**Kick-off: off-circuit rotary tap changer for 35 kV distribution transformers**

Our transformer customers need to match the turns of the high-voltage winding to the local line voltage. They do it at commissioning and a few times more in thirty years, always with the transformer dead. We need a three-phase, hand-operated rotary tap changer that hangs in the oil from the tank's cover or wall.

**Electrical.** Each phase winding is split and brings out six taps. The switch joins them to give five positions, 2.5 % apart. It carries 63 A at 50 or 60 Hz, and a fault of 1.6 kA for 2 s with a 4 kA peak. Phases, and live metal to earth, must stand 95 kV for one minute and 250 kV impulse. Neighbouring taps are less than 1 kV apart.

**Interfaces, fixed by the transformer**
- A 43 mm hole in a steel cover 5 to 8 mm thick.
- A welded locator channel, 11 x 11 mm, 30 mm from the hole's axis.
- Tap leads with cable lugs for M6, hole 6.4 mm.

**Room and mass**
- In the oil: 310 mm diameter, 135 mm below the cover.
- Outside, when closed up: 120 mm diameter, 85 mm above the cover.
- Mass up to 3.5 kg, as the cover alone carries it.

**Environment.** Oil from -25 to 100 °C, tight at 60 kPa. The tank is filled under vacuum, and the switch must not trap air. The outside part stands in the weather.

**Use**
- One person changes position without tools, with at most 80 N of hand force.
- The ends of the range withstand 10 N m.
- It must not be possible to close the switch up between two positions.
- Outside metal is bonded to the earthed cover.
- The shaft seal can be changed from outside.

**Business.** We plan 5,000 a year. This is a mid-priced component, bought on price once the ratings are met, so part cost and assembly time matter. Processes and suppliers are open.

**Design reasoning**

### What the ratings ask for

I allow 2.5 kV per millimetre of oil in the one-minute test, so 95 kV needs 95 / 2.5 = 38 mm between phases and to earth. Taps of one phase, under 1 kV apart, need far less. The contacts may sit still for years, so they need steady pressure and a wiping action when they do move. Nothing has to break an arc.

### Three phases on one disc

Stacking the phases along the shaft is the obvious alternative. With contacts 13 mm high, three levels and three 38 mm gaps take 3 x 13 + 3 x 38 = 153 mm. Only 135 mm is allowed, so all 18 contacts go on one circle.

Spacing them evenly, at 20°, leaves under 28 mm between the end blades of two phases. I put the six blades of a phase 16° apart instead, which leaves 40° between groups. With a bridge at the end of its range, about 57 mm then remains to the next phase, with two moulded walls between. Neighbouring blades keep 18 mm. A bridge comes within about 15 mm of the next free tap. The terminal lugs end 139.4 mm from the axis.

### A contact that closes on itself

A single plate sprung against one face of the blades would push the rotor along its axis for thirty years. I use two copper plates that grip the blades from both faces. A pin and spring close them, so the force stays inside the clip.

The spring is squeezed from 14 to 10 mm. At about 9 N/mm that gives 36 N. Each plate stands on a dimple 77.5 mm from the axis and on a curved bead at 103.5 mm, with the pin between them at 92 mm. The bead therefore carries 36 x 14.5 / 26 = 20 N, or 10 N on each blade. In a fault both plates carry current the same way and attract each other.

The narrowest blade section, beside the rivet slot, is 7.9 x 3 = 23.7 mm², or 2.7 A/mm². The two plates together have about 39 mm², or 1.6 A/mm². At 1.6 kA for 2 s the blade's narrowest section warms by about 65 K in oil at 100 °C, if no heat escapes. Blades and plates are silver-plated.

### The insulating body and rotor

Both are pressed from BMC, which stands hot oil and fills thick and thin sections in one shot. Milling 18 seats and their grooves out of laminate, 5,000 times a year, would cost far more labour. The process asks for 1° of draft and for channels open along the pull.

The rotor is a ribbed cup. Filling it solid would add over 0.8 kg and break the mass limit. Three arms hold the plates in channels whose walls drive them round. The rotor is moulded over the spindle. Two 6 mm vents at the cover end of the stator let air out of its bell during filling.

Under a horizontal cover the rotor's cup opens downward and would hold its air. A 6 mm hole across the top of the cup lets it into the bell; it lies across the pull, so it is drilled. It leaves 8.5 mm of BMC over the spindle's end. By way of this hole the plates are about 130 mm from the spindle's bare part, so it opens no short path.

### Turning it by hand

Six plates with 20 N at 103.5 mm and a friction of 0.3 need 6 x 20 x 0.1035 x 0.3 = 3.7 N m, before seal drag. A handle short enough to live under the cap reaches 41.5 mm and would need 90 N. So it slides 32 mm through a fork in the spindle and becomes a 73.5 mm lever, which needs about 50 N.

At 10 N m the end of the lever sees 136 N. The steel handle is weakest where its slot leaves the fork: 136 x 65.5 / 44 mm³ = 200 MPa, within S355.

Three rotor lugs meet three stator ribs at each end of the range. If only one pair touches, it carries 10 / 0.058 = 170 N on about 6 x 4 mm.

### No closing between positions

A sprung detent can rest on a tooth while the cover goes on. Here the handle's nose must enter one of five slots in a cast crown. Between slots a tooth holds the handle 6 mm out. Its heel then stands 47.5 mm from the axis, beyond the cap's 45 mm thread radius, so the cap cannot centre and start.

The crown is only a sector, because the drawn lever sweeps the opposite side. The flange that carries it is die-cast aluminium, with one key so that it fits one way. The cap is injection-moulded PBT-GF30.

### Sealing covers of 5 to 8 mm

A flat gasket under the shoulder could not be reached from outside. Instead, an O-ring sits round the neck on top of the cover, and a steel gland's 45° cone drives it against both. The gland's foot meets the cover and sets the squeeze at about 19 %.

One 1 mm spacer comes out for each millimetre of cover over 5 mm. The flange thus stays level with the spindle's fork, and its brim clears an 8 mm cover by 2 mm.

Round the spindle, two 3 mm O-rings fill a 2.4 mm gap, a squeeze of 20 %. A brass plug holds them and can be tightened on a leak.

The plug touches the spindle only loosely, which is no earth bond. A strap to the round nut would have to come off each time the nut does, so a spring round the spindle joins the plug to the handle instead. It is squeezed from 12 to 6 mm, and at about 0.8 N/mm gives 5 N, or 3 N once the plug has been tightened by 2 mm. The cap's pad is squeezed by a fifth over some 40 mm² of the handle's back. At 3 N/mm² that is 40 x 0.2 x 3 = 24 N, so the handle stays down on spindle and crown.

### Made and bought

Blades, plates, spacers and handle are stamped; pins and terminal screws are cold-headed. Spindle, plug and gland are round metal parts with faces that must run true, so they are turned. Blade rivets are cut from soft brass tube, and the contact springs are coiled from spring steel. O-rings, nuts, washers, clips, the earth spring, the coiled retaining pin and the rubber pad are bought.

### Order of assembly

1. Press the terminal screws into the blades and rivet the blades to the stator in a jig.
2. Lay in the inner plates, insert the rotor and drive the retaining pin across the spindle's groove.
3. Add outer plates, springs, washers, pins and clips.
4. Fit shaft O-rings, wave washer and plug.
5. Fit cover seal, gland, spacers, flange and nut, then the cap seal, earth spring, handle and guide pin.
6. Add terminal washers and nuts, test, and screw on the cap.

The transformer works removes cap, handle, earth spring, nut, flange and rings to pass the neck through the cover. That is extra work for the customer, and the price of sealing from outside.

### Check against the brief

- **Five positions, six taps:** met; 16° steps. Play in the lock is about 1.6° each way, and I estimate 3.3° at worst. The bead reaches 4.4° past a blade's near edge, so about 1.5 mm of overlap remains once the plates' play in their channels is taken off.
- **63 A:** not shown yet; 2.7 A/mm² at worst, but the temperature rise decides and is to be tested.
- **1.6 kA for 2 s, 4 kA peak:** to be tested.
- **95 kV:** 57 mm between phases and over 80 mm to the cover and spindle, against 38 mm; to be tested.
- **250 kV impulse:** to be tested. It puts about 4.4 kV/mm between phases, and is the tighter case.
- **Cover, locator, lugs:** met; neck 42.5 mm at its thickest in the 43 mm hole, key 10.0 to 10.3 mm wide within the 11 mm channel, M6 studs.
- **Room:** met; 279 of 310 mm diameter and 120 of 135 mm depth in the oil, 105 of 120 mm diameter and 75 of 85 mm height outside when closed. With the cap off, the drawn handle sweeps to 73.5 mm from the axis.
- **Mass:** met, 3.1 kg against 3.5 kg.
- **Oil from -25 to 100 °C, 60 kPa:** to be tested.
- **Trapped air:** to be tested in a vacuum fill, under a horizontal cover and on a wall. Under a horizontal cover the vents reach 0.5 mm above the roofs that they drain: 50.5 against 51 mm below the cover in the rotor's cup, and 9.5 against 10 mm in the stator's bell.
- **Weather:** to be tested.
- **80 N by hand, without tools:** cap and handle need no tool; about 50 N estimated before seal drag; to be tested.
- **10 N m at the ends:** handle within yield; moulded stops to be tested.
- **No closing between positions:** met; even at the root of a slot's lead the heel stands 41.5 + 5 = 46.5 mm out, beyond the cap's 45 mm.
- **Earth bond:** to be tested. There is no earth screw. The bond relies on clamped faces, bare cover under the gland, the cap's pad pressing the handle onto spindle and crown, and the 5 N spring between handle and brass plug. With the cap off, handle, spindle and plug have only loose contact with the crown; the transformer is dead then, but the brief makes no exception, so the buyer has still to say whether that will do.
- **Shaft seal from outside:** met, with the oil lowered; once cap, handle and earth spring are off, plug and O-rings draw off over the 15.9 mm spindle.
- **Cost:** not costed, nor is the assembly timed; both are to be worked out before release.

design.py (build123d, millimetres) builds the pieces and their assembly, and ends with product, the parts list, where each made piece names the folder of its shop programs. Its other words: bodies: what moves as one, the first standing still; joins: how the copies of a body hold; joints: a tree, each at 0 in the pose drawn; after: joints that move first; holds_by: the pair that keeps a setting, or hand, or load; stops: copies that meet at the end of a range; order: each copy with the way it comes from, and how far; show: about six seconds of the product at work; stands: false if it is held, hung or bolted down; mounted: what a wall, door or bench holds; set: formed after fitting; comes_out: pulls right out; part_of: the larger machine; yearly: how many are made in a year; spec: the ratings, loads, sizes and flows of such a product.

FILE: design.py
"""Off-circuit tap changer, disc type: 63 A, 35 kV, three phases, six taps, five positions."""
from math import cos, radians, sin, tan

from build123d import *


# A size that ends in _Z is a depth in the oil, one in _H a height in the head; both from the tank cover's underside.
DRAFT = 1
SLOPE = tan(radians(DRAFT))
PHASES, TAPS, STEP = 3, 6, 16
PHASE_ANGLES = [360 / PHASES * i for i in range(PHASES)]
TAP_ANGLES = [phase + STEP * (i - (TAPS - 1) / 2) for phase in PHASE_ANGLES for i in range(TAPS)]
PHASE_GAP = 360 / PHASES - STEP * (TAPS - 1)
SWING = 2 * STEP + 1  # each way from the middle position, with a degree for rocking the contacts home

# Fixed blades, their terminals and their hollow rivets
BLADE_T, BLADE_W, BLADE_Z = 3, 12.5, 102
TIP_R, TIP_W, TONGUE_L = 101, 7.5, 10.5
RIVET_R, BEND_R, BEND_RADIUS = 116.2, 123.4, 2.5
LUG_W, LUG_REACH, LUG_ANGLE = 15, 7.5, 20
DOME_D, DOME_HIGH, DOME_RADIUS = 9, 3, 2.8
TERMINAL_D, TERMINAL_PITCH, TERMINAL_L = 6, 1, 15  # stud M6, for cable lugs with a 6.4 hole, up to 3 thick
KNURL_D, KNURL_L, LUG_HOLE = 6.4, 2.5, 6.3  # the neck before it is knurled
KNURL_PITCH, KNURL_CRESTS = 0.8, (6.7, 6.8)  # DIN 82 RAA; least and most over the teeth, which cut into the lug
BLANK_D, RUN_OUT = TERMINAL_D - 0.65 * TERMINAL_PITCH, KNURL_L + 1.3 * TERMINAL_PITCH
WASHER_BORE, WASHER_D, WASHER_T = 6.4, 12, 1.6  # ISO 7089
CONICAL_D, CONICAL_T = 12.5, 1  # JIS B 1251 1L, pressed flat; the nut is tightened to 4.5 N m
RIVET_W, RIVET_T, RIVET_WALL, RIVET_PLAY, SEAT_PLAY = 8, 3, 0.8, 0.3, 0.3
BELL_W, BELL_T, BELL_HIGH, SPREAD_WALL = 10.5, 4, 3, 0.7
FOOT_T, SHELF = 6.5, 7  # the rivet's foot, and the resin that it clamps
NICK_D, NICK_Y = 2.4, 6.8
BLADE_SIDE = [(TIP_R - RIVET_R, TIP_W / 2, 1.5), (TIP_R + TONGUE_L - RIVET_R, BLADE_W / 2),
              (BEND_R - RIVET_R - 0.2, BLADE_W / 2), (BEND_R - RIVET_R - 0.2, LUG_W / 2)]

# Stator
RIM_R, RIM_IN_R, RIM_Z = 123, 110, 98
PAD_W, PAD_Z = 25, 104.5
WALL, FLOOR_Z, WELL_R = 6, 81, 68.5
NOTCH_R, NOTCH_W, NOTCH_FLARE, NOTCH_Z = 86.5, 19, 10, 111.5
STEP_R, STEP_Z, WELL_Z = 52, 35, 56
SHOULDER_R, CONE_R, SHOULDER_T = 27, 32, 10
KEY_W, KEY_R = 10.2, 41  # for the tank's 11 x 11 locator channel, 30 from the axis
NECK_D, NECK_PITCH, THREAD_H, NECK_H = 42, 1.5, 14, 38  # ISO 261 M42 x 1.5, for the 43 cover hole
KEYWAY_W, KEYWAY_R = 8, 18
BORE_D, THRUST_H, SEAL_BORE, SEAL_H = 20, 1, 20.7, 13
VENT_D, VENT_Z = 6, 12.5  # inside the tank, they let the air out of the bell
RETAINER_D, RETAINER_L, RETAINER_R, RETAINER_Z = 4, 50, 9, 5  # ISO 8751, across a groove of the journal
STOP_R, STOP_Z, STOP_ANGLE = 55, 60, 6

# Rotor and bridges
CUP_R, CUP_WALL, CUP_Z, CUP_TAPER = 68, 7, 112, 3
CUP_EDGE_Z, CUP_MID_Z = 71, 67
RECESS_R, RECESS_Z = 17.5, 51
CUP_VENT_Z = RECESS_Z + VENT_D / 2 - 0.5  # it reaches just above the recess, so no air stays there
RIBS, RIB_W = 6, 6.5
SHAFT_R, SHAFT_Z, SPINDLE_Z = 16, 12, 42
ARM_W, ARM_R, ARM_DEEP = 37, 97.5, 17
PLATE_T, PLATE_W, PLATE_R, SHEET_W = 2, 47, 108.5, 70
TAIL_W, TAIL_R, PLATE_PLAY = 24, 71.5, 0.3
BEAD_R, BEAD_W, BEAD_DEEP, BEAD_ANGLE, BEAD_RADIUS = 103.5, 10, 3, 20, 2
DIMPLE_R, DIMPLE_BALL, DIMPLE_DEEP = 77.5, 3.5, 1.25  # the plates rock on it and follow blades 1.5 off the rotor's plane
CONTACT_Z = BLADE_Z + BLADE_T / 2
JAW = BLADE_T / 2 + BEAD_DEEP  # from the blades' middle plane to either plate
WEB_T = 2 * (JAW - DIMPLE_DEEP)
PIN_R, PIN_D, PIN_HOLE = 92, 6, 6.3
PIN_HEAD_D, PIN_HEAD_L, PIN_WAIST_D, PIN_CROWN_L, PIN_COLLAR_D, PIN_COLLAR_L = 8, 10, 7.2, 3.5, 8.8, 3
SPRING_D, SPRING_WIRE, SPRING_L, SPRING_FREE = 9.5, 1.2, 10, 14
PIN_CLIP = (5, 11, 0.7)  # DIN 6799: groove, outside, thickness
PIN_GRIP = 2 * (JAW + PLATE_T) + SPRING_L + WASHER_T
PIN_L = PIN_GRIP + 2.7
PIN = [(0, -PIN_L), (PIN_D / 2 - 0.5, -PIN_L), (PIN_D / 2, 0.5 - PIN_L), (PIN_D / 2, -0.2), (PIN_D / 2 + 0.2, 0),
       (PIN_COLLAR_D / 2, 0), (PIN_COLLAR_D / 2, PIN_COLLAR_L - 0.5), (PIN_HEAD_D / 2, PIN_COLLAR_L),
       (PIN_HEAD_D / 2, PIN_HEAD_L - 0.6), (PIN_HEAD_D / 2 - 0.6, PIN_HEAD_L), (0, PIN_HEAD_L)]

# Operating head
COVER_T, SPACERS, SPACER_T = 5, 3, 1  # a spacer comes out for each millimetre of cover from 5 to 8
SPACER_D, RING_BORE = 58, 42.5
GASKET_BORE, GASKET_CORD = 41.2, 5.3  # ISO 3601; squeezed 19 % between neck, cover and the gland's cone
GLAND_D, GLAND_T, GLAND_MOUTH = 62, 8, 56.8
GASKET_H = COVER_T + 0.4 * GASKET_CORD
SPACER_H = COVER_T + GLAND_T
FLANGE_H = SPACER_H + SPACERS * SPACER_T
HUB_D, HUB_L, HUB_PLAY, KEY_PLAY, DECK_T = 54, 9, 0.25, 0.2, 3
NUT_H = FLANGE_H + HUB_L
NUT_D, NUT_T, NUT_SLOTS, NUT_SLOT_W, NUT_SLOT_DEEP = 62, 10, 4, 6, 3  # GB/T 812
BRIM_H, BRIM_T, GATE_FLAT = 13, 3, 1.1  # the cap's seat, 2 clear of the thickest cover
CAP_THREAD, CAP_PITCH = 90, 3
CAP_THREAD_L = NUT_H - BRIM_H + 2
CAP_D, CAP_BORE, CAP_H, CAP_WALL, CAP_RIBS = 105, 86.4, 80, 3, 12
CAP_SEAL_BORE, CAP_CORD, CAP_RECESS_D, CAP_RECESS = 89, 2.5, 97, 2.2
CAP_PAD_D, CAP_PAD_T = 12, 5  # squeezed to 4 on the handle's back
O_RING_BORE, CORD, PACKING_L = 15.5, 3, 7.5
PLUG_H = SEAL_H + PACKING_L
PLUG_NOSE, PLUG_BORE, TAKE_UP = 5, 16, 2  # the hexagon stands off the neck, to be tightened on a leak
PLUG_THREAD, PLUG_PITCH, PLUG_RUN_OUT, PLUG_AF, PLUG_HEAD = 24, 1.5, 2.5, 30, 5
THROAT_H = PLUG_H + PLUG_NOSE - TAKE_UP
WAVE_BORE, WAVE_D, WAVE_FREE = 24.5, 30, 3.2  # it keeps the plug from turning
JOURNAL_D, STEM_D, SPINDLE_H = BORE_D - 0.2, PLUG_BORE - 0.1, 70
SPINDLE = [(0, -SPINDLE_Z), (JOURNAL_D / 2 - 1, -SPINDLE_Z), (JOURNAL_D / 2, 1 - SPINDLE_Z), (JOURNAL_D / 2, THRUST_H),
           (STEM_D / 2, THRUST_H), (STEM_D / 2, SPINDLE_H - 2), (STEM_D / 2 - 1, SPINDLE_H), (0, SPINDLE_H)]
LOCK_Z, LOCK_W, LOCK_D = 29, 4, 16  # the groove that locks the spindle in the rotor
END_FLOAT, CLIP_PLAY = 0.3, 0.05
GROOVE_D, GROOVE_W = 2 * (RETAINER_R - END_FLOAT) - RETAINER_D, RETAINER_D + 2 * END_FLOAT
GUIDE_D, GUIDE_L, GUIDE_H, GUIDE_SEAT, GUIDE_SLOT = 4.9, 19, 62, 5, 5.5
GUIDE_HEAD_D, GUIDE_HEAD_L, GUIDE_GRIP = 8, 2, STEM_D + 0.4
GUIDE_CLIP = (4, 9, 0.7)  # DIN 6799
GUIDE_PIN = [(0, -GUIDE_L), (GUIDE_D / 2 - 0.5, -GUIDE_L), (GUIDE_D / 2, 0.5 - GUIDE_L), (GUIDE_D / 2, 0), (GUIDE_HEAD_D / 2, 0),
             (GUIDE_HEAD_D / 2, GUIDE_HEAD_L - 0.5), (GUIDE_HEAD_D / 2 - 0.5, GUIDE_HEAD_L), (0, GUIDE_HEAD_L)]
# Drawn out, the handle frees its nose and is a 73 lever. Between positions a tooth of the crown
# keeps it 6 out, where its heel bars the cap from the thread.
HANDLE_L, HANDLE_W, HANDLE_T, LIFT = 83, 22, 4, 32
HANDLE_SIDE = [(-HANDLE_L / 2, HANDLE_W / 2, 5), (HANDLE_L / 2, HANDLE_W / 2, 3)]
FORK_W, FORK_H = HANDLE_T + 0.25, GUIDE_H - HANDLE_W / 2
FORK_TILT = 1  # the floor falls toward the nose, so the handle bears on both spindle and crown and bonds them
EARTH_BORE, EARTH_WIRE, EARTH_FREE = 16.4, 1, 12  # the spring that bonds the packing plug to the handle
EARTH_H = NECK_H + TAKE_UP + PLUG_HEAD
EARTH_L = FORK_H - EARTH_H
CROWN_R, CROWN_T, CROWN_ANGLE = 37.5, 5.2, 84
SLOT_W, SLOT_DEEP, SLOT_LEAD = 4.9, 9, 1.2  # drafted to 4.3 at the handle's edge
CROWN_TOP = FORK_H + SLOT_DEEP - FLANGE_H

# The underside of a blade's lug at the terminal hole, in the blade's frame
LUG = Pos(BEND_R - RIVET_R, 0, BLADE_T + BEND_RADIUS) * Rot(0, -LUG_ANGLE, 0) * Pos(LUG_REACH, 0, -BLADE_T - BEND_RADIUS)
RETAINER = Pos(-RETAINER_R, 0, RETAINER_Z) * Rot(90, 0, 0)


def outline(corners):
    """A face through corners (x, y), or (x, y, radius) where they are rounded."""
    with BuildSketch() as face:
        Polygon(*[corner[:2] for corner in corners], align=None)
        for x, y, radius in [corner for corner in corners if len(corner) == 3]:
            fillet(face.vertices().sort_by_distance((x, y, 0))[0], radius)
    return face.sketch


def both_sides(half):
    """Corners on the +y side, with their mirror images."""
    return [(x, -y, *radius) for x, y, *radius in half] + half[::-1]


def hanging(sketch, top, bottom, taper=DRAFT):
    """A sketch extruded from top down to bottom, with draft."""
    with BuildPart() as prism:
        extrude(sketch, amount=top - bottom, taper=taper)
        mirror(about=Plane.XY.offset(top / 2), mode=Mode.REPLACE)
    return prism.part


def wedge(apex, angle, start, end):
    """The stretch from x = start to end of a wedge that opens along +x from x = apex."""
    return outline(both_sides([(x, (x - apex) * tan(radians(angle / 2))) for x in (start, end)]))


def stop_outline(root_z, start, end):
    """The root of a drafted stop whose flanks are radial where it meets its mate."""
    return wedge(-abs(STOP_Z - root_z) * SLOPE / sin(radians(STOP_ANGLE / 2)), STOP_ANGLE, start, end)


def notch_outline(grown, radius):
    """A phase notch, grown by so much all round."""
    flare = radians(NOTCH_FLARE)
    root, mouth = [(x, NOTCH_W / 2 + grown / cos(flare) + (x - NOTCH_R) * tan(flare)) for x in (NOTCH_R - grown, RIM_R + WALL)]
    return outline(both_sides([(*root, radius), mouth]))


def make_rivet_recess(grown=0):
    """The room behind a blade's seat for the rivet's foot and the anvil that backs it, open to the rim's outside."""
    with BuildPart() as room:
        with BuildSketch(Plane.XY.offset(FLOOR_Z - WALL - BLADE_Z)), Locations((RIVET_W / 2, 0)):
            SlotOverall(2 * RIVET_W + 1.2 + grown, FOOT_T + 1.6 + grown)
        extrude(amount=BLADE_Z - SHELF - FLOOR_Z + WALL, taper=DRAFT)
    return room.part


def make_stator():
    back_z, stock_r = FLOOR_Z - WALL, RIM_R + 1
    with BuildPart() as stator:
        with BuildSketch(Plane.XZ):  # neck, stepped bell and rim
            add(outline([
                (NECK_D / 2, -NECK_H), (NECK_D / 2, -THREAD_H), (NECK_D / 2 + THREAD_H * SLOPE, 0),
                (SHOULDER_R, 0, 1), (CONE_R, STEP_Z - WALL, 2),
                (STEP_R + WALL - 0.5, STEP_Z - WALL, 5), (STEP_R + WALL, WELL_Z - WALL, 2),
                (WELL_R + WALL - 0.5, WELL_Z - WALL, 5), (WELL_R + WALL, back_z, 2),
                (stock_r, back_z), (stock_r, PAD_Z), (RIM_IN_R, PAD_Z), (RIM_IN_R - 0.5, FLOOR_Z),
                (WELL_R, FLOOR_Z, 1), (WELL_R - 0.5, WELL_Z, 2), (STEP_R, WELL_Z, 2), (STEP_R - 0.5, STEP_Z, 2),
                (SHOULDER_R - 2, STEP_Z, 4), (SHOULDER_R - WALL, SHOULDER_T, 3), (BORE_D / 2, SHOULDER_T, 1),
                (BORE_D / 2, -THRUST_H), (PLUG_BORE / 2 + 0.4, -THRUST_H), (PLUG_BORE / 2 + 0.15, -SEAL_H),
                (SEAL_BORE / 2, -SEAL_H), (SEAL_BORE / 2, -THROAT_H), (PLUG_THREAD / 2, -THROAT_H - PLUG_PITCH),
                (PLUG_THREAD / 2, PLUG_RUN_OUT - NECK_H), (PLUG_THREAD / 2 + 0.3, -NECK_H)]))
        revolve(axis=Axis.Z)
        with BuildSketch(mode=Mode.PRIVATE) as grooves:  # creepage grooves leave the pads standing
            for i, angle in enumerate(TAP_ANGLES):
                gap = STEP if (i + 1) % TAPS else PHASE_GAP
                add(wedge(PAD_W / 2 / sin(radians(gap / 2)), gap, TIP_R, RIM_R + WALL), rotation=angle + gap / 2)
        add(hanging(grooves.sketch, PAD_Z, RIM_Z), mode=Mode.SUBTRACT)
        with BuildSketch(Plane.XY.offset(back_z + 1)):  # walls between the phases
            with PolarLocations(0, PHASES, 180 / PHASES):
                add(notch_outline(WALL + 0.6, 7))
        extrude(amount=NOTCH_Z - back_z - 1, taper=DRAFT)
        fillet(stator.faces().sort_by_distance((PIN_R, 0, FLOOR_Z))[0].outer_wire().edges(), 2)
        with BuildSketch(Plane.XZ):  # the outside, drafted both ways from the grooves' floor
            add(outline([(0, -NECK_H - 1), (CUP_R + 2 * WALL, -NECK_H - 1), (RIM_R - (RIM_Z - WELL_Z) * SLOPE, WELL_Z),
                         (RIM_R, RIM_Z), (RIM_R - (CUP_Z - RIM_Z) * SLOPE, CUP_Z), (0, CUP_Z)]))
        revolve(axis=Axis.Z, mode=Mode.INTERSECT)
        with BuildSketch(Plane.XY.offset(back_z)):  # notches
            with PolarLocations(0, PHASES, 180 / PHASES):
                add(notch_outline(0.6, 2.5))
        extrude(amount=NOTCH_Z - back_z, taper=DRAFT, mode=Mode.SUBTRACT)
        with BuildSketch(Plane.XY.offset(WELL_Z - 1)):  # end stops
            for side in (-1, 1):
                with PolarLocations(0, PHASES, side * (SWING + STOP_ANGLE)):
                    add(stop_outline(WELL_Z - 1, STOP_R, WELL_R + 1))
        extrude(amount=STOP_Z - WELL_Z + 3, taper=DRAFT)
        with BuildSketch(mode=Mode.PRIVATE) as key:  # locator key
            add(outline(both_sides([(SHOULDER_R - 2, KEY_W / 2 + 0.4), (KEY_R, KEY_W / 2 + 0.4, 2)])))
        add(hanging(key.sketch, STEP_Z - WALL + 1, 2))
        with Locations((KEYWAY_R, 0, -THREAD_H)):  # one keyway, so the position flange fits one way only
            Box(NECK_D, KEYWAY_W, NECK_H, align=(Align.MIN, Align.CENTER, Align.MAX), mode=Mode.SUBTRACT)
        with Locations(RETAINER):
            Cylinder(RETAINER_D / 2, 2 * CONE_R, mode=Mode.SUBTRACT)
        with Locations(Pos(0, 0, VENT_Z) * Rot(90, 0, 0)):
            Cylinder(VENT_D / 2, 2 * CONE_R, mode=Mode.SUBTRACT)
        with BuildSketch(Plane.XY.offset(BLADE_Z)):  # seats of the blades
            with Locations(*[Rot(0, 0, angle) * Pos(RIVET_R, 0) for angle in TAP_ANGLES]):
                Rectangle(PAD_W, BLADE_W + SEAT_PLAY)
        extrude(amount=BLADE_T, mode=Mode.SUBTRACT)
        with BuildSketch(mode=Mode.PRIVATE) as slot:
            SlotOverall(RIVET_W + RIVET_PLAY + SHELF * SLOPE, RIVET_T + RIVET_PLAY + SHELF * SLOPE)
        rivet_hole = hanging(slot.sketch, 0, -SHELF)
        with Locations(*SEATS):
            add(rivet_hole, mode=Mode.SUBTRACT)
            add(make_rivet_recess(), mode=Mode.SUBTRACT)
            with Locations((0, NICK_Y), (0, -NICK_Y)):
                Cylinder(NICK_D / 2, 2 * BLADE_T, mode=Mode.SUBTRACT)
    return stator.part


def make_rotor():
    floor_r = CUP_R - CUP_WALL - CUP_TAPER
    with BuildPart() as rotor:
        with BuildSketch(mode=Mode.PRIVATE) as arms:
            with PolarLocations(0, PHASES):
                add(outline(both_sides([(CUP_R - WALL, ARM_W / 2), (ARM_R, ARM_W / 2, 1)])))
        add(hanging(arms.sketch, CUP_Z, CUP_Z - ARM_DEEP))
        with BuildSketch(Plane.XY.offset(CUP_Z - ARM_DEEP)):
            with PolarLocations(ARM_R, PHASES):
                Rectangle(ARM_R, TAIL_W + 2 * PLATE_PLAY)
        extrude(amount=CONTACT_Z - WEB_T / 2 - CUP_Z + ARM_DEEP, taper=DRAFT, mode=Mode.SUBTRACT)
        with BuildSketch(Plane.XZ):  # cup, recess and shaft
            add(outline([
                (0, SHAFT_Z), (SHAFT_R, SHAFT_Z, 2), (SHAFT_R + 0.6, SPINDLE_Z - 2, 3),
                (RECESS_R + WALL - 1, RECESS_Z - 1, 5), (RECESS_R + WALL, CUP_MID_Z - WALL, 3),
                (CUP_R - CUP_TAPER, CUP_EDGE_Z - WALL, 3), (CUP_R, CUP_Z), (CUP_R - CUP_WALL, CUP_Z),
                (floor_r, CUP_EDGE_Z, 2), (RECESS_R, CUP_MID_Z, 1), (RECESS_R - 1, RECESS_Z, 8), (0, RECESS_Z)]))
        revolve(axis=Axis.Z)
        with BuildSketch(mode=Mode.PRIVATE) as channels:  # of the outer plates
            with PolarLocations(ARM_R, PHASES):
                Rectangle(ARM_R, TAIL_W + 2 * PLATE_PLAY)
            Circle(CUP_R, mode=Mode.SUBTRACT)
        add(hanging(channels.sketch, CUP_Z, CONTACT_Z + WEB_T / 2), mode=Mode.SUBTRACT)
        floor = Plane((RECESS_R, 0, CUP_MID_Z - 0.4), x_dir=(floor_r - RECESS_R, 0, CUP_EDGE_Z - CUP_MID_Z), z_dir=(0, 1, 0))
        with BuildSketch(floor):  # half-round ribs along the dished floor
            add(outline([(1, 0), (floor_r - RECESS_R + 2, 0), (floor_r - RECESS_R + 2, RIB_W / 2), (1, RIB_W / 2, 3)]))
        rib = revolve(axis=Axis(floor.origin, floor.x_dir), mode=Mode.PRIVATE)
        with PolarLocations(0, RIBS):
            add(rib)
        with BuildSketch(mode=Mode.PRIVATE) as lugs:  # stop lugs
            with PolarLocations(0, PHASES):
                add(stop_outline(CUP_MID_Z, STOP_R - WALL, STOP_R + WALL))
        add(hanging(lugs.sketch, CUP_MID_Z, STOP_Z - 2))
        with Locations((0, 0, CONTACT_Z)), PolarLocations(PIN_R, PHASES):
            Cylinder(PIN_HOLE / 2, WEB_T, mode=Mode.SUBTRACT)
        with Locations(Pos(0, 0, CUP_VENT_Z) * Rot(90, 0, 0)):  # drilled across, to let the cup's air into the bell
            Cylinder(VENT_D / 2, 2 * CONE_R, mode=Mode.SUBTRACT)
        add(make_spindle(), rotation=(180, 0, 0), mode=Mode.SUBTRACT)
    return rotor.part


def make_fixed_blade():
    bend_x = BEND_R - RIVET_R
    with BuildPart() as blade:
        with BuildSketch():
            add(outline(both_sides(BLADE_SIDE + [(bend_x, LUG_W / 2)])))
            SlotOverall(RIVET_W + RIVET_PLAY, RIVET_T + RIVET_PLAY, mode=Mode.SUBTRACT)
            with Locations((0, NICK_Y), (0, -NICK_Y)):
                Circle(NICK_D / 2, mode=Mode.SUBTRACT)
        extrude(amount=BLADE_T)
        revolve(blade.faces().sort_by(Axis.X)[-1], Axis((bend_x, 0, BLADE_T + BEND_RADIUS), (0, -1, 0)), LUG_ANGLE)
        with BuildSketch(Plane(LUG)):
            Circle(LUG_W / 2)
            split(bisect_by=Plane.YZ)
            Rectangle(LUG_REACH, LUG_W, align=(Align.MAX, Align.CENTER))
        extrude(amount=BLADE_T)
        with Locations(LUG):
            Hole(LUG_HOLE / 2)
    return blade.part


def make_anchor_rivet():
    """Flat-oval tube, spread at both ends between a punch and an anvil."""
    top = BLADE_T + BELL_HIGH
    with BuildPart() as rivet:
        with BuildSketch(Plane.XY.offset(-SHELF)):  # foot
            SlotOverall(RIVET_W + RIVET_PLAY, FOOT_T)
        extrude(amount=-SPREAD_WALL)
        with BuildSketch(Plane.XY.offset(-SHELF)):
            SlotOverall(RIVET_W, RIVET_T)
        extrude(amount=SHELF + BLADE_T)
        with BuildSketch(Plane.XY.offset(BLADE_T)):  # open bell on the blade
            SlotOverall(BELL_W, BELL_T)
        extrude(amount=BELL_HIGH)
        fillet(rivet.edges().group_by(Axis.Z)[-1], 0.5)
        with BuildSketch(Plane.XY.offset(top)):
            SlotOverall(RIVET_W - 2 * RIVET_WALL, RIVET_T - 2 * RIVET_WALL)
        extrude(amount=-top - SHELF - SPREAD_WALL, mode=Mode.SUBTRACT)
        with BuildSketch(Plane.XY.offset(top)):
            SlotOverall(BELL_W - 2 * SPREAD_WALL, BELL_T - 2 * SPREAD_WALL)
        extrude(amount=RIVET_WALL - BELL_HIGH, mode=Mode.SUBTRACT)
    return rivet.part


def make_embossed_sheet():
    """A bridge plate before it is trimmed, about its pin. It stands on its dimple, and with its bead on two blades."""
    with BuildLine():
        crest = CenterArc((-PIN_R, 0), BEAD_R, -BEAD_ANGLE / 2, BEAD_ANGLE)
    dimple = Pos(DIMPLE_R - PIN_R, 0, DIMPLE_BALL + PLATE_T - DIMPLE_DEEP) * Rot(0, 90, 90)
    tight, wide = BEAD_RADIUS, BEAD_RADIUS + PLATE_T
    with BuildPart() as sheet:
        with Locations(dimple):
            Sphere(DIMPLE_BALL + PLATE_T)
        split(bisect_by=Plane.XY, keep=Keep.BOTTOM)
        Box(SHEET_W, SHEET_W, PLATE_T, align=(Align.CENTER, Align.CENTER, Align.MIN))
        with Locations(dimple):
            Sphere(DIMPLE_BALL, mode=Mode.SUBTRACT)
        for z, width, crest_r, root_r, mode in ((0, BEAD_W, wide, tight, Mode.ADD),
                                                (PLATE_T, BEAD_W - 2 * PLATE_T * tan(radians(45 / 2)), tight, wide, Mode.SUBTRACT)):
            with BuildSketch(mode=Mode.PRIVATE) as bead:  # its round ends lead onto the next blade
                SlotArc(crest, width)
            add(hanging(bead.sketch, z, z - BEAD_DEEP, 45), mode=mode)
            for level, radius in ((z - BEAD_DEEP, crest_r), (z, root_r)):
                rim = sheet.edges().filter_by(GeomType.CIRCLE).filter_by_position(Axis.X, 0, SHEET_W)
                fillet(rim.filter_by_position(Axis.Z, level - 0.01, level + 0.01), radius)
    return sheet.part


def plate_outline():
    ear_x = ARM_R + 0.5 - PIN_R
    with BuildSketch() as face:
        add(outline(both_sides([(TAIL_R - PIN_R, TAIL_W / 2, 2), (ear_x, TAIL_W / 2, 1), (ear_x, PLATE_W / 2, 3.5), (PLATE_W, PLATE_W / 2)])))
        with Locations((-PIN_R, 0)):
            Circle(PLATE_R, mode=Mode.INTERSECT)
        fillet([face.vertices().group_by(Axis.Y)[side].sort_by(Axis.X)[-1] for side in (0, -1)], 3)
    return face.sketch


def make_bridge_plate():
    with BuildPart() as plate:
        add(make_embossed_sheet())
        extrude(plate_outline(), amount=2 * BEAD_DEEP, both=True, mode=Mode.INTERSECT)
        Hole(PIN_HOLE / 2)
    return plate.part


def make_ring(bore, outside, thick):
    with BuildPart() as ring:
        with BuildSketch():
            Circle(outside / 2)
            Circle(bore / 2, mode=Mode.SUBTRACT)
        extrude(amount=thick)
    return ring.part


def make_clamp_pin():
    groove, outside, thick = PIN_CLIP
    with BuildPart() as pin:
        with BuildSketch(Plane.XZ):
            add(outline(PIN))
        revolve(axis=Axis.Z)
        with Locations((0, 0, PIN_COLLAR_L)):
            add(make_ring(PIN_WAIST_D, PIN_COLLAR_D, PIN_HEAD_L - PIN_CROWN_L - PIN_COLLAR_L), mode=Mode.SUBTRACT)
        with Locations((0, 0, -PIN_GRIP - thick)):
            add(make_ring(groove, outside, thick + CLIP_PLAY), mode=Mode.SUBTRACT)
    return pin.part


def make_contact_spring():
    return make_ring(SPRING_D - 2 * SPRING_WIRE, SPRING_D, SPRING_L)


def make_spindle():
    with BuildPart() as spindle:
        with BuildSketch(Plane.XZ):  # the end in the rotor is knurled, the other leads the O-rings on
            add(outline(SPINDLE))
        revolve(axis=Axis.Z)
        with Locations((0, 0, -LOCK_Z)):
            add(make_ring(LOCK_D, BORE_D, LOCK_W), mode=Mode.SUBTRACT)
        with Locations((0, 0, -RETAINER_Z - GROOVE_W / 2)):
            add(make_ring(GROOVE_D, BORE_D, GROOVE_W), mode=Mode.SUBTRACT)
        with BuildSketch(Pos(-STEM_D / 2, 0, FORK_H) * Rot(0, FORK_TILT, 0)):
            Rectangle(2 * JOURNAL_D, FORK_W)
        extrude(amount=HANDLE_W, mode=Mode.SUBTRACT)
        with Locations(Pos(0, 0, GUIDE_H) * Rot(90, 0, 0)):
            Hole(GUIDE_SEAT / 2)
    return spindle.part


def make_packing_plug():
    reach, nose_r = NECK_H + TAKE_UP - PLUG_H, SEAL_BORE / 2 - 0.1
    with BuildPart() as plug:
        with BuildSketch():
            RegularPolygon(PLUG_AF / 2, 6, major_radius=False)
        extrude(amount=PLUG_HEAD)
        Cone(PLUG_AF / 2 - 0.5 + 2 * PLUG_HEAD, PLUG_AF / 2 - 0.5, PLUG_HEAD, align=(Align.CENTER, Align.CENTER, Align.MIN), mode=Mode.INTERSECT)
        with BuildSketch(Plane.XZ):  # nose and thread
            add(outline([(0, -reach), (nose_r, -reach), (nose_r, PLUG_NOSE - reach),
                         (PLUG_THREAD / 2, PLUG_NOSE + PLUG_PITCH - reach), (PLUG_THREAD / 2, 0), (0, 0)]))
        revolve(axis=Axis.Z)
        Hole(PLUG_BORE / 2)
    return plug.part


def make_gland_ring():
    with BuildPart() as gland:
        with BuildSketch(Plane.XZ):  # the cone drives the seal against neck and cover; the foot limits the squeeze
            add(outline([(GLAND_MOUTH / 2, 0), (GLAND_D / 2, 0), (GLAND_D / 2, GLAND_T), (RING_BORE / 2, GLAND_T),
                         (RING_BORE / 2, (GLAND_MOUTH - RING_BORE) / 2)]))
        revolve(axis=Axis.Z)
    return gland.part


def make_spacer_ring():
    return make_ring(RING_BORE, SPACER_D, SPACER_T)


def make_round_nut():
    with BuildPart() as nut:
        add(make_ring(NECK_D, NUT_D, NUT_T))
        chamfer(nut.edges().filter_by(GeomType.CIRCLE).group_by(SortBy.RADIUS)[-1], 1)
        with BuildSketch():
            with PolarLocations(NUT_D / 2, NUT_SLOTS, 45):
                Rectangle(2 * NUT_SLOT_DEEP, NUT_SLOT_W)
        extrude(amount=NUT_T, mode=Mode.SUBTRACT)
    return nut.part


def make_position_flange():
    seat, roof, thread_r = BRIM_H - FLANGE_H, HUB_L - DECK_T, CAP_THREAD / 2
    with BuildLine():
        crown = CenterArc((0, 0), CROWN_R, -CROWN_ANGLE / 2, CROWN_ANGLE)
    with BuildPart() as flange:
        with BuildSketch(Plane.XZ):  # hub, deck, brim, the cap seal's groove and the cap's thread
            add(outline([(0, 0), (HUB_D / 2, 0), (HUB_D / 2 + 0.3, roof, 1.5), (thread_r - 4.4, roof, 1), (thread_r - 3.8, seat - BRIM_T),
                         (CAP_D / 2 - 0.2, seat - BRIM_T), (CAP_D / 2, seat), (CAP_SEAL_BORE / 2, seat, 0.8),
                         (CAP_SEAL_BORE / 2, seat + CAP_RECESS), (thread_r, seat + CAP_RECESS), (thread_r, HUB_L), (0, HUB_L)]))
        revolve(axis=Axis.Z)
        with BuildSketch(Plane.XY.offset(HUB_L)):  # the crown is a sector, which leaves room for spanners and for the lever
            SlotArc(crown, CROWN_T)
        extrude(amount=CROWN_TOP - HUB_L, taper=DRAFT)
        fillet(flange.faces().sort_by_distance((0, 0, HUB_L))[0].inner_wires()[0].edges(), 1)
        with BuildSketch():  # bore and key
            Circle((NECK_D + HUB_PLAY) / 2)
            with Locations((KEYWAY_R + HUB_PLAY, 0)):
                RectangleRounded(KEYWAY_W, KEYWAY_W - KEY_PLAY, 0.8, align=(Align.MIN, Align.CENTER), mode=Mode.SUBTRACT)
        extrude(amount=HUB_L, taper=-2 * DRAFT, mode=Mode.SUBTRACT)
        with BuildSketch(mode=Mode.PRIVATE) as slots:  # one for each position, flared to lead the nose in
            with PolarLocations(CROWN_R, TAPS - 1, -2 * STEP, (TAPS - 1) * STEP):
                add(outline(both_sides([(-3.2, SLOT_W / 2 + SLOT_LEAD), (-1, SLOT_W / 2), (CROWN_T, SLOT_W / 2)])))
        add(hanging(slots.sketch, CROWN_TOP, CROWN_TOP - SLOT_DEEP, 2 * DRAFT), mode=Mode.SUBTRACT)
        split(bisect_by=Plane.ZX.offset(CAP_D / 2 - GATE_FLAT), keep=Keep.BOTTOM)  # the gate is trimmed on this flat
    return flange.part


def make_handle():
    with BuildPart() as handle:
        with BuildSketch(Plane.XZ):
            add(outline(both_sides(HANDLE_SIDE)))
            with Locations((LIFT / 2, 0)):
                SlotOverall(LIFT + GUIDE_D, GUIDE_SLOT, mode=Mode.SUBTRACT)
        extrude(amount=HANDLE_T / 2, both=True)
    return handle.part


def make_guide_pin():
    groove, outside, thick = GUIDE_CLIP
    with BuildPart() as pin:  # a slip fit: the handle comes off to pass the neck through the cover
        with BuildSketch(Plane.XZ):
            add(outline(GUIDE_PIN))
        revolve(axis=Axis.Z)
        with Locations((0, 0, -GUIDE_GRIP - thick)):
            add(make_ring(groove, outside, thick + CLIP_PLAY), mode=Mode.SUBTRACT)
    return pin.part


def make_cap():
    top, dome_r, thread_r = CAP_H - BRIM_H, CAP_BORE / 2, CAP_THREAD / 2
    foot, lean = CAP_RECESS + CAP_WALL, (top - CAP_THREAD_L) * SLOPE
    roof, pad_r = top - CAP_WALL, CAP_PAD_D / 2 + 0.1
    with BuildPart() as cap:
        with BuildSketch(Plane.XY.offset(CAP_WALL)):  # grip ribs
            with PolarLocations(thread_r + 2, CAP_RIBS):
                SlotOverall(7, 3)
        extrude(amount=top - 12, taper=DRAFT / 2)
        with BuildSketch(Plane.XZ):
            add(outline([(0, 0), (CAP_D / 2, 0), (CAP_D / 2 - 0.2, foot, 1), (thread_r + CAP_WALL + 1, foot, 1),
                         (thread_r + CAP_WALL + 0.8, CAP_THREAD_L + 1, 3), (dome_r + CAP_WALL, CAP_THREAD_L + 5, 3),
                         (dome_r + CAP_WALL - lean, top, 7), (0, top)]))
        revolve(axis=Axis.Z)
        with BuildSketch(Plane.XZ):  # seal recess, thread, the dome that shuts the handle in, and the pad's socket
            add(outline([(0, 0), (CAP_RECESS_D / 2, 0), (CAP_RECESS_D / 2 - 0.2, CAP_RECESS), (thread_r, CAP_RECESS),
                         (thread_r, CAP_THREAD_L, 1), (dome_r, CAP_THREAD_L + 2), (dome_r - lean, roof, 4),
                         (pad_r + 1.8, roof, 0.8), (pad_r + 1.6, roof - 2), (pad_r + 0.1, roof - 2), (pad_r, roof), (0, roof)]))
        revolve(axis=Axis.Z, mode=Mode.SUBTRACT)
    return cap.part


def make_terminal_screw():
    with BuildPart() as screw:
        with BuildSketch(Plane.XZ):  # thread, knurled neck that is pressed into the lug, and domed head
            add(outline([(0, -TERMINAL_L), (TERMINAL_D / 2 - 0.6, -TERMINAL_L), (TERMINAL_D / 2, 0.6 - TERMINAL_L),
                         (TERMINAL_D / 2, -RUN_OUT), (BLANK_D / 2, -RUN_OUT), (BLANK_D / 2, -BLADE_T), (KNURL_D / 2, -KNURL_L),
                         (KNURL_D / 2, 0), (DOME_D / 2, 0), (DOME_D / 2, DOME_HIGH, DOME_RADIUS), (0, DOME_HIGH)]))
        revolve(axis=Axis.Z)
    return screw.part


def make_terminal_nut():
    with BuildPart() as nut:  # ISO 4032
        with BuildSketch():
            RegularPolygon(5, 6, major_radius=False)
            Circle(TERMINAL_D / 2, mode=Mode.SUBTRACT)
        extrude(amount=5.2)
    return nut.part


def make_e_clip(groove, outside, thick):
    with BuildPart() as clip:  # DIN 6799, open toward +x
        add(make_ring(groove, outside, thick))
        Box(outside, 0.85 * groove, 2 * thick, align=(Align.MIN, Align.CENTER, Align.CENTER), mode=Mode.SUBTRACT)
    return clip.part


def make_o_ring(bore, cord):
    with BuildPart() as ring:
        Torus((bore + cord) / 2, cord / 2)
    return ring.part


def make_cap_pad():
    with BuildPart() as pad:
        Cone(CAP_PAD_D / 2 - 1, CAP_PAD_D / 2, CAP_PAD_T, align=(Align.CENTER, Align.CENTER, Align.MAX))
    return pad.part


def make_retaining_pin():
    with BuildPart() as pin:
        Cylinder(RETAINER_D / 2, RETAINER_L)
    return pin.part


def make_wave_washer():
    return make_ring(WAVE_BORE, WAVE_D, TAKE_UP)  # the room that its waves fill as fitted


def make_earth_spring():
    return make_ring(EARTH_BORE, EARTH_BORE + 2 * EARTH_WIRE, EARTH_L)


AXIS_HIGH = 138.6
OIL = Location(Plane((0, 0, AXIS_HIGH), x_dir=(0, 0, -1), z_dir=(0, -1, 0)))
HEAD = OIL * Rot(180, 0, 0)
SEATS = [Rot(0, 0, angle) * Pos(RIVET_R, 0, BLADE_Z) for angle in TAP_ANGLES]
TERMINALS = [OIL * seat * LUG * Rot(180, 0, 0) for seat in SEATS]
OUTER_JAWS = [OIL * Rot(0, 0, angle) * Pos(PIN_R, 0, CONTACT_Z + JAW) for angle in PHASE_ANGLES]
INNER_JAWS = [jaw * Pos(0, 0, -2 * JAW) * Rot(180, 0, 0) for jaw in OUTER_JAWS]
GUIDE = HEAD * Pos(0, 0, GUIDE_H) * Rot(90, 0, 0)

if __name__ == "__main__":
    blade, rivet, plate, pin, spring = make_fixed_blade(), make_anchor_rivet(), make_bridge_plate(), make_clamp_pin(), make_contact_spring()
    screw, conical, nut = make_terminal_screw(), make_ring(WASHER_BORE, CONICAL_D, CONICAL_T), make_terminal_nut()
    washer, pin_clip = make_ring(WASHER_BORE, WASHER_D, WASHER_T), make_e_clip(*PIN_CLIP)
    o_ring, spacer = make_o_ring(O_RING_BORE, CORD), make_spacer_ring()
    assembly = Compound(children=[
        OIL * make_stator(),  # Stator-1
        *[OIL * seat * rivet for seat in SEATS],  # Anchor rivet
        *[OIL * seat * blade for seat in SEATS],  # Fixed blade
        *[place * Pos(0, 0, -BLADE_T) * Rot(180, 0, 0) * screw for place in TERMINALS],  # Terminal screw
        *[place * conical for place in TERMINALS],  # Terminal washer
        *[place * Pos(0, 0, CONICAL_T) * Rot(0, 0, 30) * nut for place in TERMINALS],  # Terminal nut
        OIL * make_rotor(),  # Rotor-1
        HEAD * make_spindle(),  # Spindle-1
        *[jaw * plate for jaw in OUTER_JAWS + INNER_JAWS],  # Bridge plate
        *[jaw * Pos(0, 0, PLATE_T) * pin for jaw in OUTER_JAWS],  # Clamp pin
        *[jaw * Pos(0, 0, PLATE_T) * spring for jaw in INNER_JAWS],  # Contact spring
        *[jaw * Pos(0, 0, PLATE_T + SPRING_L) * washer for jaw in INNER_JAWS],  # Retaining washer
        *[jaw * Pos(0, 0, PLATE_T + SPRING_L + WASHER_T) * Rot(0, 0, -90) * pin_clip for jaw in INNER_JAWS],  # Pin clip
        *[HEAD * Pos(0, 0, SEAL_H + (i + 0.5) * PACKING_L / 2) * o_ring for i in range(2)],  # O-ring
        OIL * RETAINER * make_retaining_pin(),  # Retaining pin-1
        HEAD * Pos(0, 0, NECK_H) * make_wave_washer(),  # Wave washer-1
        HEAD * Pos(0, 0, NECK_H + TAKE_UP) * make_packing_plug(),  # Packing plug-1
        HEAD * Pos(0, 0, GASKET_H) * make_o_ring(GASKET_BORE, GASKET_CORD),  # Cover seal-1
        HEAD * Pos(0, 0, COVER_T) * make_gland_ring(),  # Gland ring-1
        *[HEAD * Pos(0, 0, SPACER_H + i * SPACER_T) * spacer for i in range(SPACERS)],  # Spacer ring
        HEAD * Pos(0, 0, FLANGE_H) * make_position_flange(),  # Position flange-1
        HEAD * Pos(0, 0, NUT_H) * make_round_nut(),  # Round nut-1
        HEAD * Pos(0, 0, BRIM_H + CAP_RECESS / 2) * make_o_ring(CAP_SEAL_BORE, CAP_CORD),  # Cap seal-1
        HEAD * Pos(0, 0, EARTH_H) * make_earth_spring(),  # Earth spring-1
        HEAD * Pos(0, 0, GUIDE_H) * make_handle(),  # Handle-1
        GUIDE * Pos(0, 0, STEM_D / 2) * make_guide_pin(),  # Guide pin-1
        GUIDE * Pos(0, 0, STEM_D / 2 - GUIDE_GRIP) * Rot(180, 0, 90) * make_e_clip(*GUIDE_CLIP),  # Guide clip-1
        HEAD * Pos(0, 0, BRIM_H) * make_cap(),  # Cap-1
        HEAD * Pos(0, 0, CAP_H - CAP_WALL) * make_cap_pad(),  # Cap pad-1
    ])


def at(place, x=0, y=0, z=0):
    return list((place * Pos(x, y, z)).position)


def way(place, x=0, y=0, z=0):
    return list((place * Pos(x, y, z)).position - place.position)


def copies(name, count):
    return [f"{name}-{i + 1}" for i in range(count)]


def thread(male, d, pitch, start, end):
    return {"male": male, "d": d, "pitch": pitch, "from": [0, 0, start], "to": [0, 0, end]}


def put(names, side, travel):
    return {"put": names, "from": side, "travel": travel}


def under_arm(name, jaw, dip=0):
    """In from the front beside an arm, and sideways between the arm and the stator's floor."""
    return {"put": [name], "path": ([way(jaw, z=dip)] if dip else []) + [way(jaw, y=ARM_W - 10), way(jaw, x=-8), way(jaw, z=-50)]}


FRONT, REAR, CENTRE = way(OIL, z=1), way(HEAD, z=1), at(OIL)
BLADES, RIVETS, SCREWS = [copies(name, len(SEATS)) for name in ("Fixed blade", "Anchor rivet", "Terminal screw")]
CAP_OFF = 360 * 90 / CAP_PITCH
RED = "#b80c1c plastic"

product = {
    "name": "Off-circuit rotary tap changer, 63 A, 35 kV, 6 x 5",
    "yearly": 5000,
    "pieces": {
        "Stator": {"folder": "stator", "material": "BMC", "finish": RED,
                   "threads": [thread(True, NECK_D, NECK_PITCH, -THREAD_H, -NECK_H),
                               thread(False, PLUG_THREAD, PLUG_PITCH, PLUG_RUN_OUT - NECK_H, -THROAT_H - PLUG_PITCH)]},
        "Rotor": {"folder": "rotor", "material": "BMC", "finish": RED},
        "Spindle": {"folder": "spindle", "material": "stainless steel 17-4PH", "finish": "stainless steel"},  # bar sold aged, H1150
        "Fixed blade": {"folder": "fixed_blade", "material": "copper ETP", "finish": "silver"},
        "Anchor rivet": {"folder": "anchor_rivet", "material": "brass C260", "finish": "brass", "set": True},
        "Terminal screw": {"folder": "terminal_screw", "material": "cold-heading steel C10C", "finish": "zinc steel",
                           "threads": [thread(True, TERMINAL_D, TERMINAL_PITCH, -RUN_OUT, -TERMINAL_L)]},
        "Bridge plate": {"folder": "bridge_plate", "material": "copper ETP", "finish": "silver"},
        "Clamp pin": {"folder": "clamp_pin", "material": "cold-heading steel C10C", "finish": "zinc steel"},
        "Contact spring": {"folder": "contact_spring", "material": "spring steel", "finish": "steel"},
        "Packing plug": {"folder": "packing_plug", "material": "brass C360", "finish": "brass",
                         "threads": [thread(True, PLUG_THREAD, PLUG_PITCH, -PLUG_RUN_OUT, THROAT_H + PLUG_PITCH - NECK_H)]},
        "Gland ring": {"folder": "gland_ring", "material": "structural steel S355", "finish": "zinc steel"},
        "Spacer ring": {"folder": "spacer_ring", "material": "steel DC01", "finish": "zinc steel"},
        "Position flange": {"folder": "position_flange", "material": "aluminium A380", "finish": "aluminium",
                            "threads": [thread(True, CAP_THREAD, CAP_PITCH, BRIM_H + CAP_RECESS - FLANGE_H, HUB_L)]},
        "Handle": {"folder": "handle", "material": "structural steel S355", "finish": "zinc steel"},
        "Guide pin": {"folder": "guide_pin", "material": "cold-heading steel C10C", "finish": "zinc steel"},
        "Cap": {"folder": "cap", "material": "PBT-GF30", "finish": RED, "threads": [thread(False, CAP_THREAD, CAP_PITCH, CAP_RECESS, CAP_THREAD_L)]},
        "Round nut": {"bought": "slotted round nut GB/T 812 M42x1.5", "material": "steel C45", "finish": "zinc steel", "grams": 125,
                      "threads": [thread(False, NECK_D, NECK_PITCH, 0, NUT_T)]},
        "Terminal washer": {"bought": "light conical spring washer JIS B 1251 1L 6", "material": "spring steel", "finish": "zinc steel", "grams": 0.7},
        "Terminal nut": {"bought": "ISO4032 M6", "finish": "zinc steel"},
        "Retaining washer": {"bought": "ISO7089 M6"},
        "Pin clip": {"bought": "DIN6799 5"},
        "Retaining pin": {"bought": f"light coiled spring pin ISO 8751 {RETAINER_D}x{RETAINER_L}", "material": "spring steel",
                          "finish": "steel", "grams": 2},
        "O-ring": {"bought": f"ORING {O_RING_BORE}x{CORD}", "material": "rubber NBR"},
        "Cover seal": {"bought": f"ORING {GASKET_BORE}x{GASKET_CORD}", "material": "rubber NBR"},
        "Cap seal": {"bought": f"ORING {CAP_SEAL_BORE}x{CAP_CORD}", "material": "rubber NBR"},  # 50 Shore A, greased
        "Cap pad": {"bought": f"FOOT {CAP_PAD_D}x{CAP_PAD_T}"},
        "Guide clip": {"bought": "DIN6799 4"},
        "Wave washer": {"bought": f"wave spring washer {WAVE_BORE} x {WAVE_D} x 0.4, free height {WAVE_FREE}",
                        "material": "stainless spring steel 301", "finish": "stainless steel", "grams": 0.8},
        "Earth spring": {"bought": f"compression spring, wire {EARTH_WIRE}, inside {EARTH_BORE}, free length {EARTH_FREE}, 4 turns",
                         "material": "stainless spring steel 301", "finish": "stainless steel", "grams": 1.4},
    },
    "bodies": {
        "stator": ["Stator-1"],
        # The plates also float and rock on their pins against the springs
        "rotor": ["Rotor-1", "Spindle-1", "Guide pin-1", "Guide clip-1", *copies("Bridge plate", 2 * PHASES),
                  *[copy for name in ("Clamp pin", "Contact spring", "Retaining washer", "Pin clip") for copy in copies(name, PHASES)]],
        "handle": ["Handle-1"],
        "cap": ["Cap-1", "Cap pad-1"],
    },
    "joins": [["Rotor-1", "Spindle-1", "overmould"], ["Retaining pin-1", "Stator-1", "press"], ["Cap pad-1", "Cap-1", "glue"],
              *[[screw, blade, "press"] for screw, blade in zip(SCREWS, BLADES)],
              *[[rivet, held, "stake"] for rivet, blade in zip(RIVETS, BLADES) for held in (blade, "Stator-1")]],
    "joints": [
        {"name": "cap", "type": "screw", "on": "stator", "moves": "cap", "at": CENTRE, "axis": REAR, "pitch": CAP_PITCH,
         "range": [0, CAP_OFF], "comes_out": True},  # it leaves its thread after three turns and is then lifted away
        {"name": "select", "type": "hinge", "on": "stator", "moves": "rotor", "at": CENTRE, "axis": FRONT, "range": [-SWING, SWING],
         "after": {"cap": CAP_OFF, "lift": LIFT}, "holds_by": ["Handle-1", "Position flange-1"]},
        {"name": "lift", "type": "slide", "on": "rotor", "moves": "handle", "at": at(GUIDE), "axis": way(HEAD, x=-1), "range": [0, LIFT],
         "after": {"cap": CAP_OFF}, "holds_by": "hand"},  # it is held out while it is turned, and the cap's pad clamps it at home
    ],
    "stops": [
        *[{"joint": "select", "at": end, "between": ["Rotor-1", "Stator-1"]} for end in (-SWING, SWING)],
        *[{"joint": "lift", "at": end, "between": ["Handle-1", "Guide pin-1"]} for end in (0, LIFT)],
        {"joint": "cap", "at": 0, "between": ["Cap-1", "Position flange-1"]},
    ],
    "order": [
        {"put": BLADES},  # in a jig that holds their tongues in one plane
        *[put([screw], way(place, z=-1), 20) for screw, place in zip(SCREWS, TERMINALS)],
        put(["Stator-1"], REAR, 40),
        put(RIVETS, FRONT, 25),
        # The bridges are built up on the blades, and come apart the same way to free the rotor.
        *[{"put": [f"Bridge plate-{PHASES + i + 1}"], "path": [way(jaw, x=-15), way(jaw, z=-40)]} for i, jaw in enumerate(INNER_JAWS)],
        {"group": "rotor", "steps": [{"put": ["Spindle-1"]}, put(["Rotor-1"], FRONT, 40)]},  # moulded round the spindle
        put(["@rotor"], FRONT, 190),
        put(["Retaining pin-1"], way(OIL, y=1), 60),
        put(copies("Bridge plate", PHASES), FRONT, 20),
        # A cranked fork holds inner plate, squeezed spring and washer until the pin is through and clipped.
        *[under_arm(f"Contact spring-{i + 1}", jaw, 3) for i, jaw in enumerate(INNER_JAWS)],
        *[under_arm(f"Retaining washer-{i + 1}", jaw) for i, jaw in enumerate(INNER_JAWS)],
        put(copies("Clamp pin", PHASES), FRONT, 40),
        *[under_arm(f"Pin clip-{i + 1}", jaw) for i, jaw in enumerate(INNER_JAWS)],
        # A thin sleeve covers the fork and its cross hole while the O-rings go on.
        *[put([name], REAR, 80) for name in ("O-ring-1", "O-ring-2", "Wave washer-1", "Packing plug-1", "Cover seal-1", "Gland ring-1",
                                            *copies("Spacer ring", SPACERS), "Position flange-1", "Round nut-1", "Cap seal-1",
                                            "Earth spring-1", "Handle-1")],
        put(["Guide pin-1"], way(GUIDE, z=1), 60),
        put(["Guide clip-1"], REAR, 30),
        *[put([f"{name}-{i + 1}"], way(place, z=1), 20) for i, place in enumerate(TERMINALS) for name in ("Terminal washer", "Terminal nut")],
        {"group": "cap", "steps": [{"put": ["Cap-1"]}, put(["Cap pad-1"], FRONT, 80)]},
        put(["@cap"], REAR, 80),
    ],
    "show": [{"move": {"cap": CAP_OFF}, "seconds": 1.2}, {"move": {"lift": LIFT}, "seconds": 0.5},
             {"move": {"select": 2 * STEP}, "seconds": 1}, {"move": {"select": -2 * STEP}, "seconds": 1.6},
             {"move": {"select": -STEP}, "seconds": 0.6}, {"move": {"lift": 0}, "seconds": 0.5}, {"move": {"cap": 0}, "seconds": 1.2}],
    "stands": False,
    # The tank's cover is clamped between the shoulder and the gland ring, and is left unpainted under the ring to earth the head.
    "mounted": ["Stator-1"],
    "part_of": "oil-immersed transformer",
    "spec": {
        "volts": 35000, "amps": 63, "hz": 50, "ka": 1.6, "bil_kv": 250, "watts_lost": 4, "cooling": "ONAN",
        "size": [278, 200, None], "grams": 3100,
        "mates": [["Stator-1", "cover hole 43"], ["Stator-1", "M42x1.5"], ["Terminal screw-1", "M6"],
                  ["Terminal screw-1", "stud M6", at(TERMINALS[0]), way(TERMINALS[0], z=1)]],
        "loads": [{"joint": "select", "newton_metres": 10}],  # a hand's full torque against an end stop; it turns with 3 to 4
    },
}
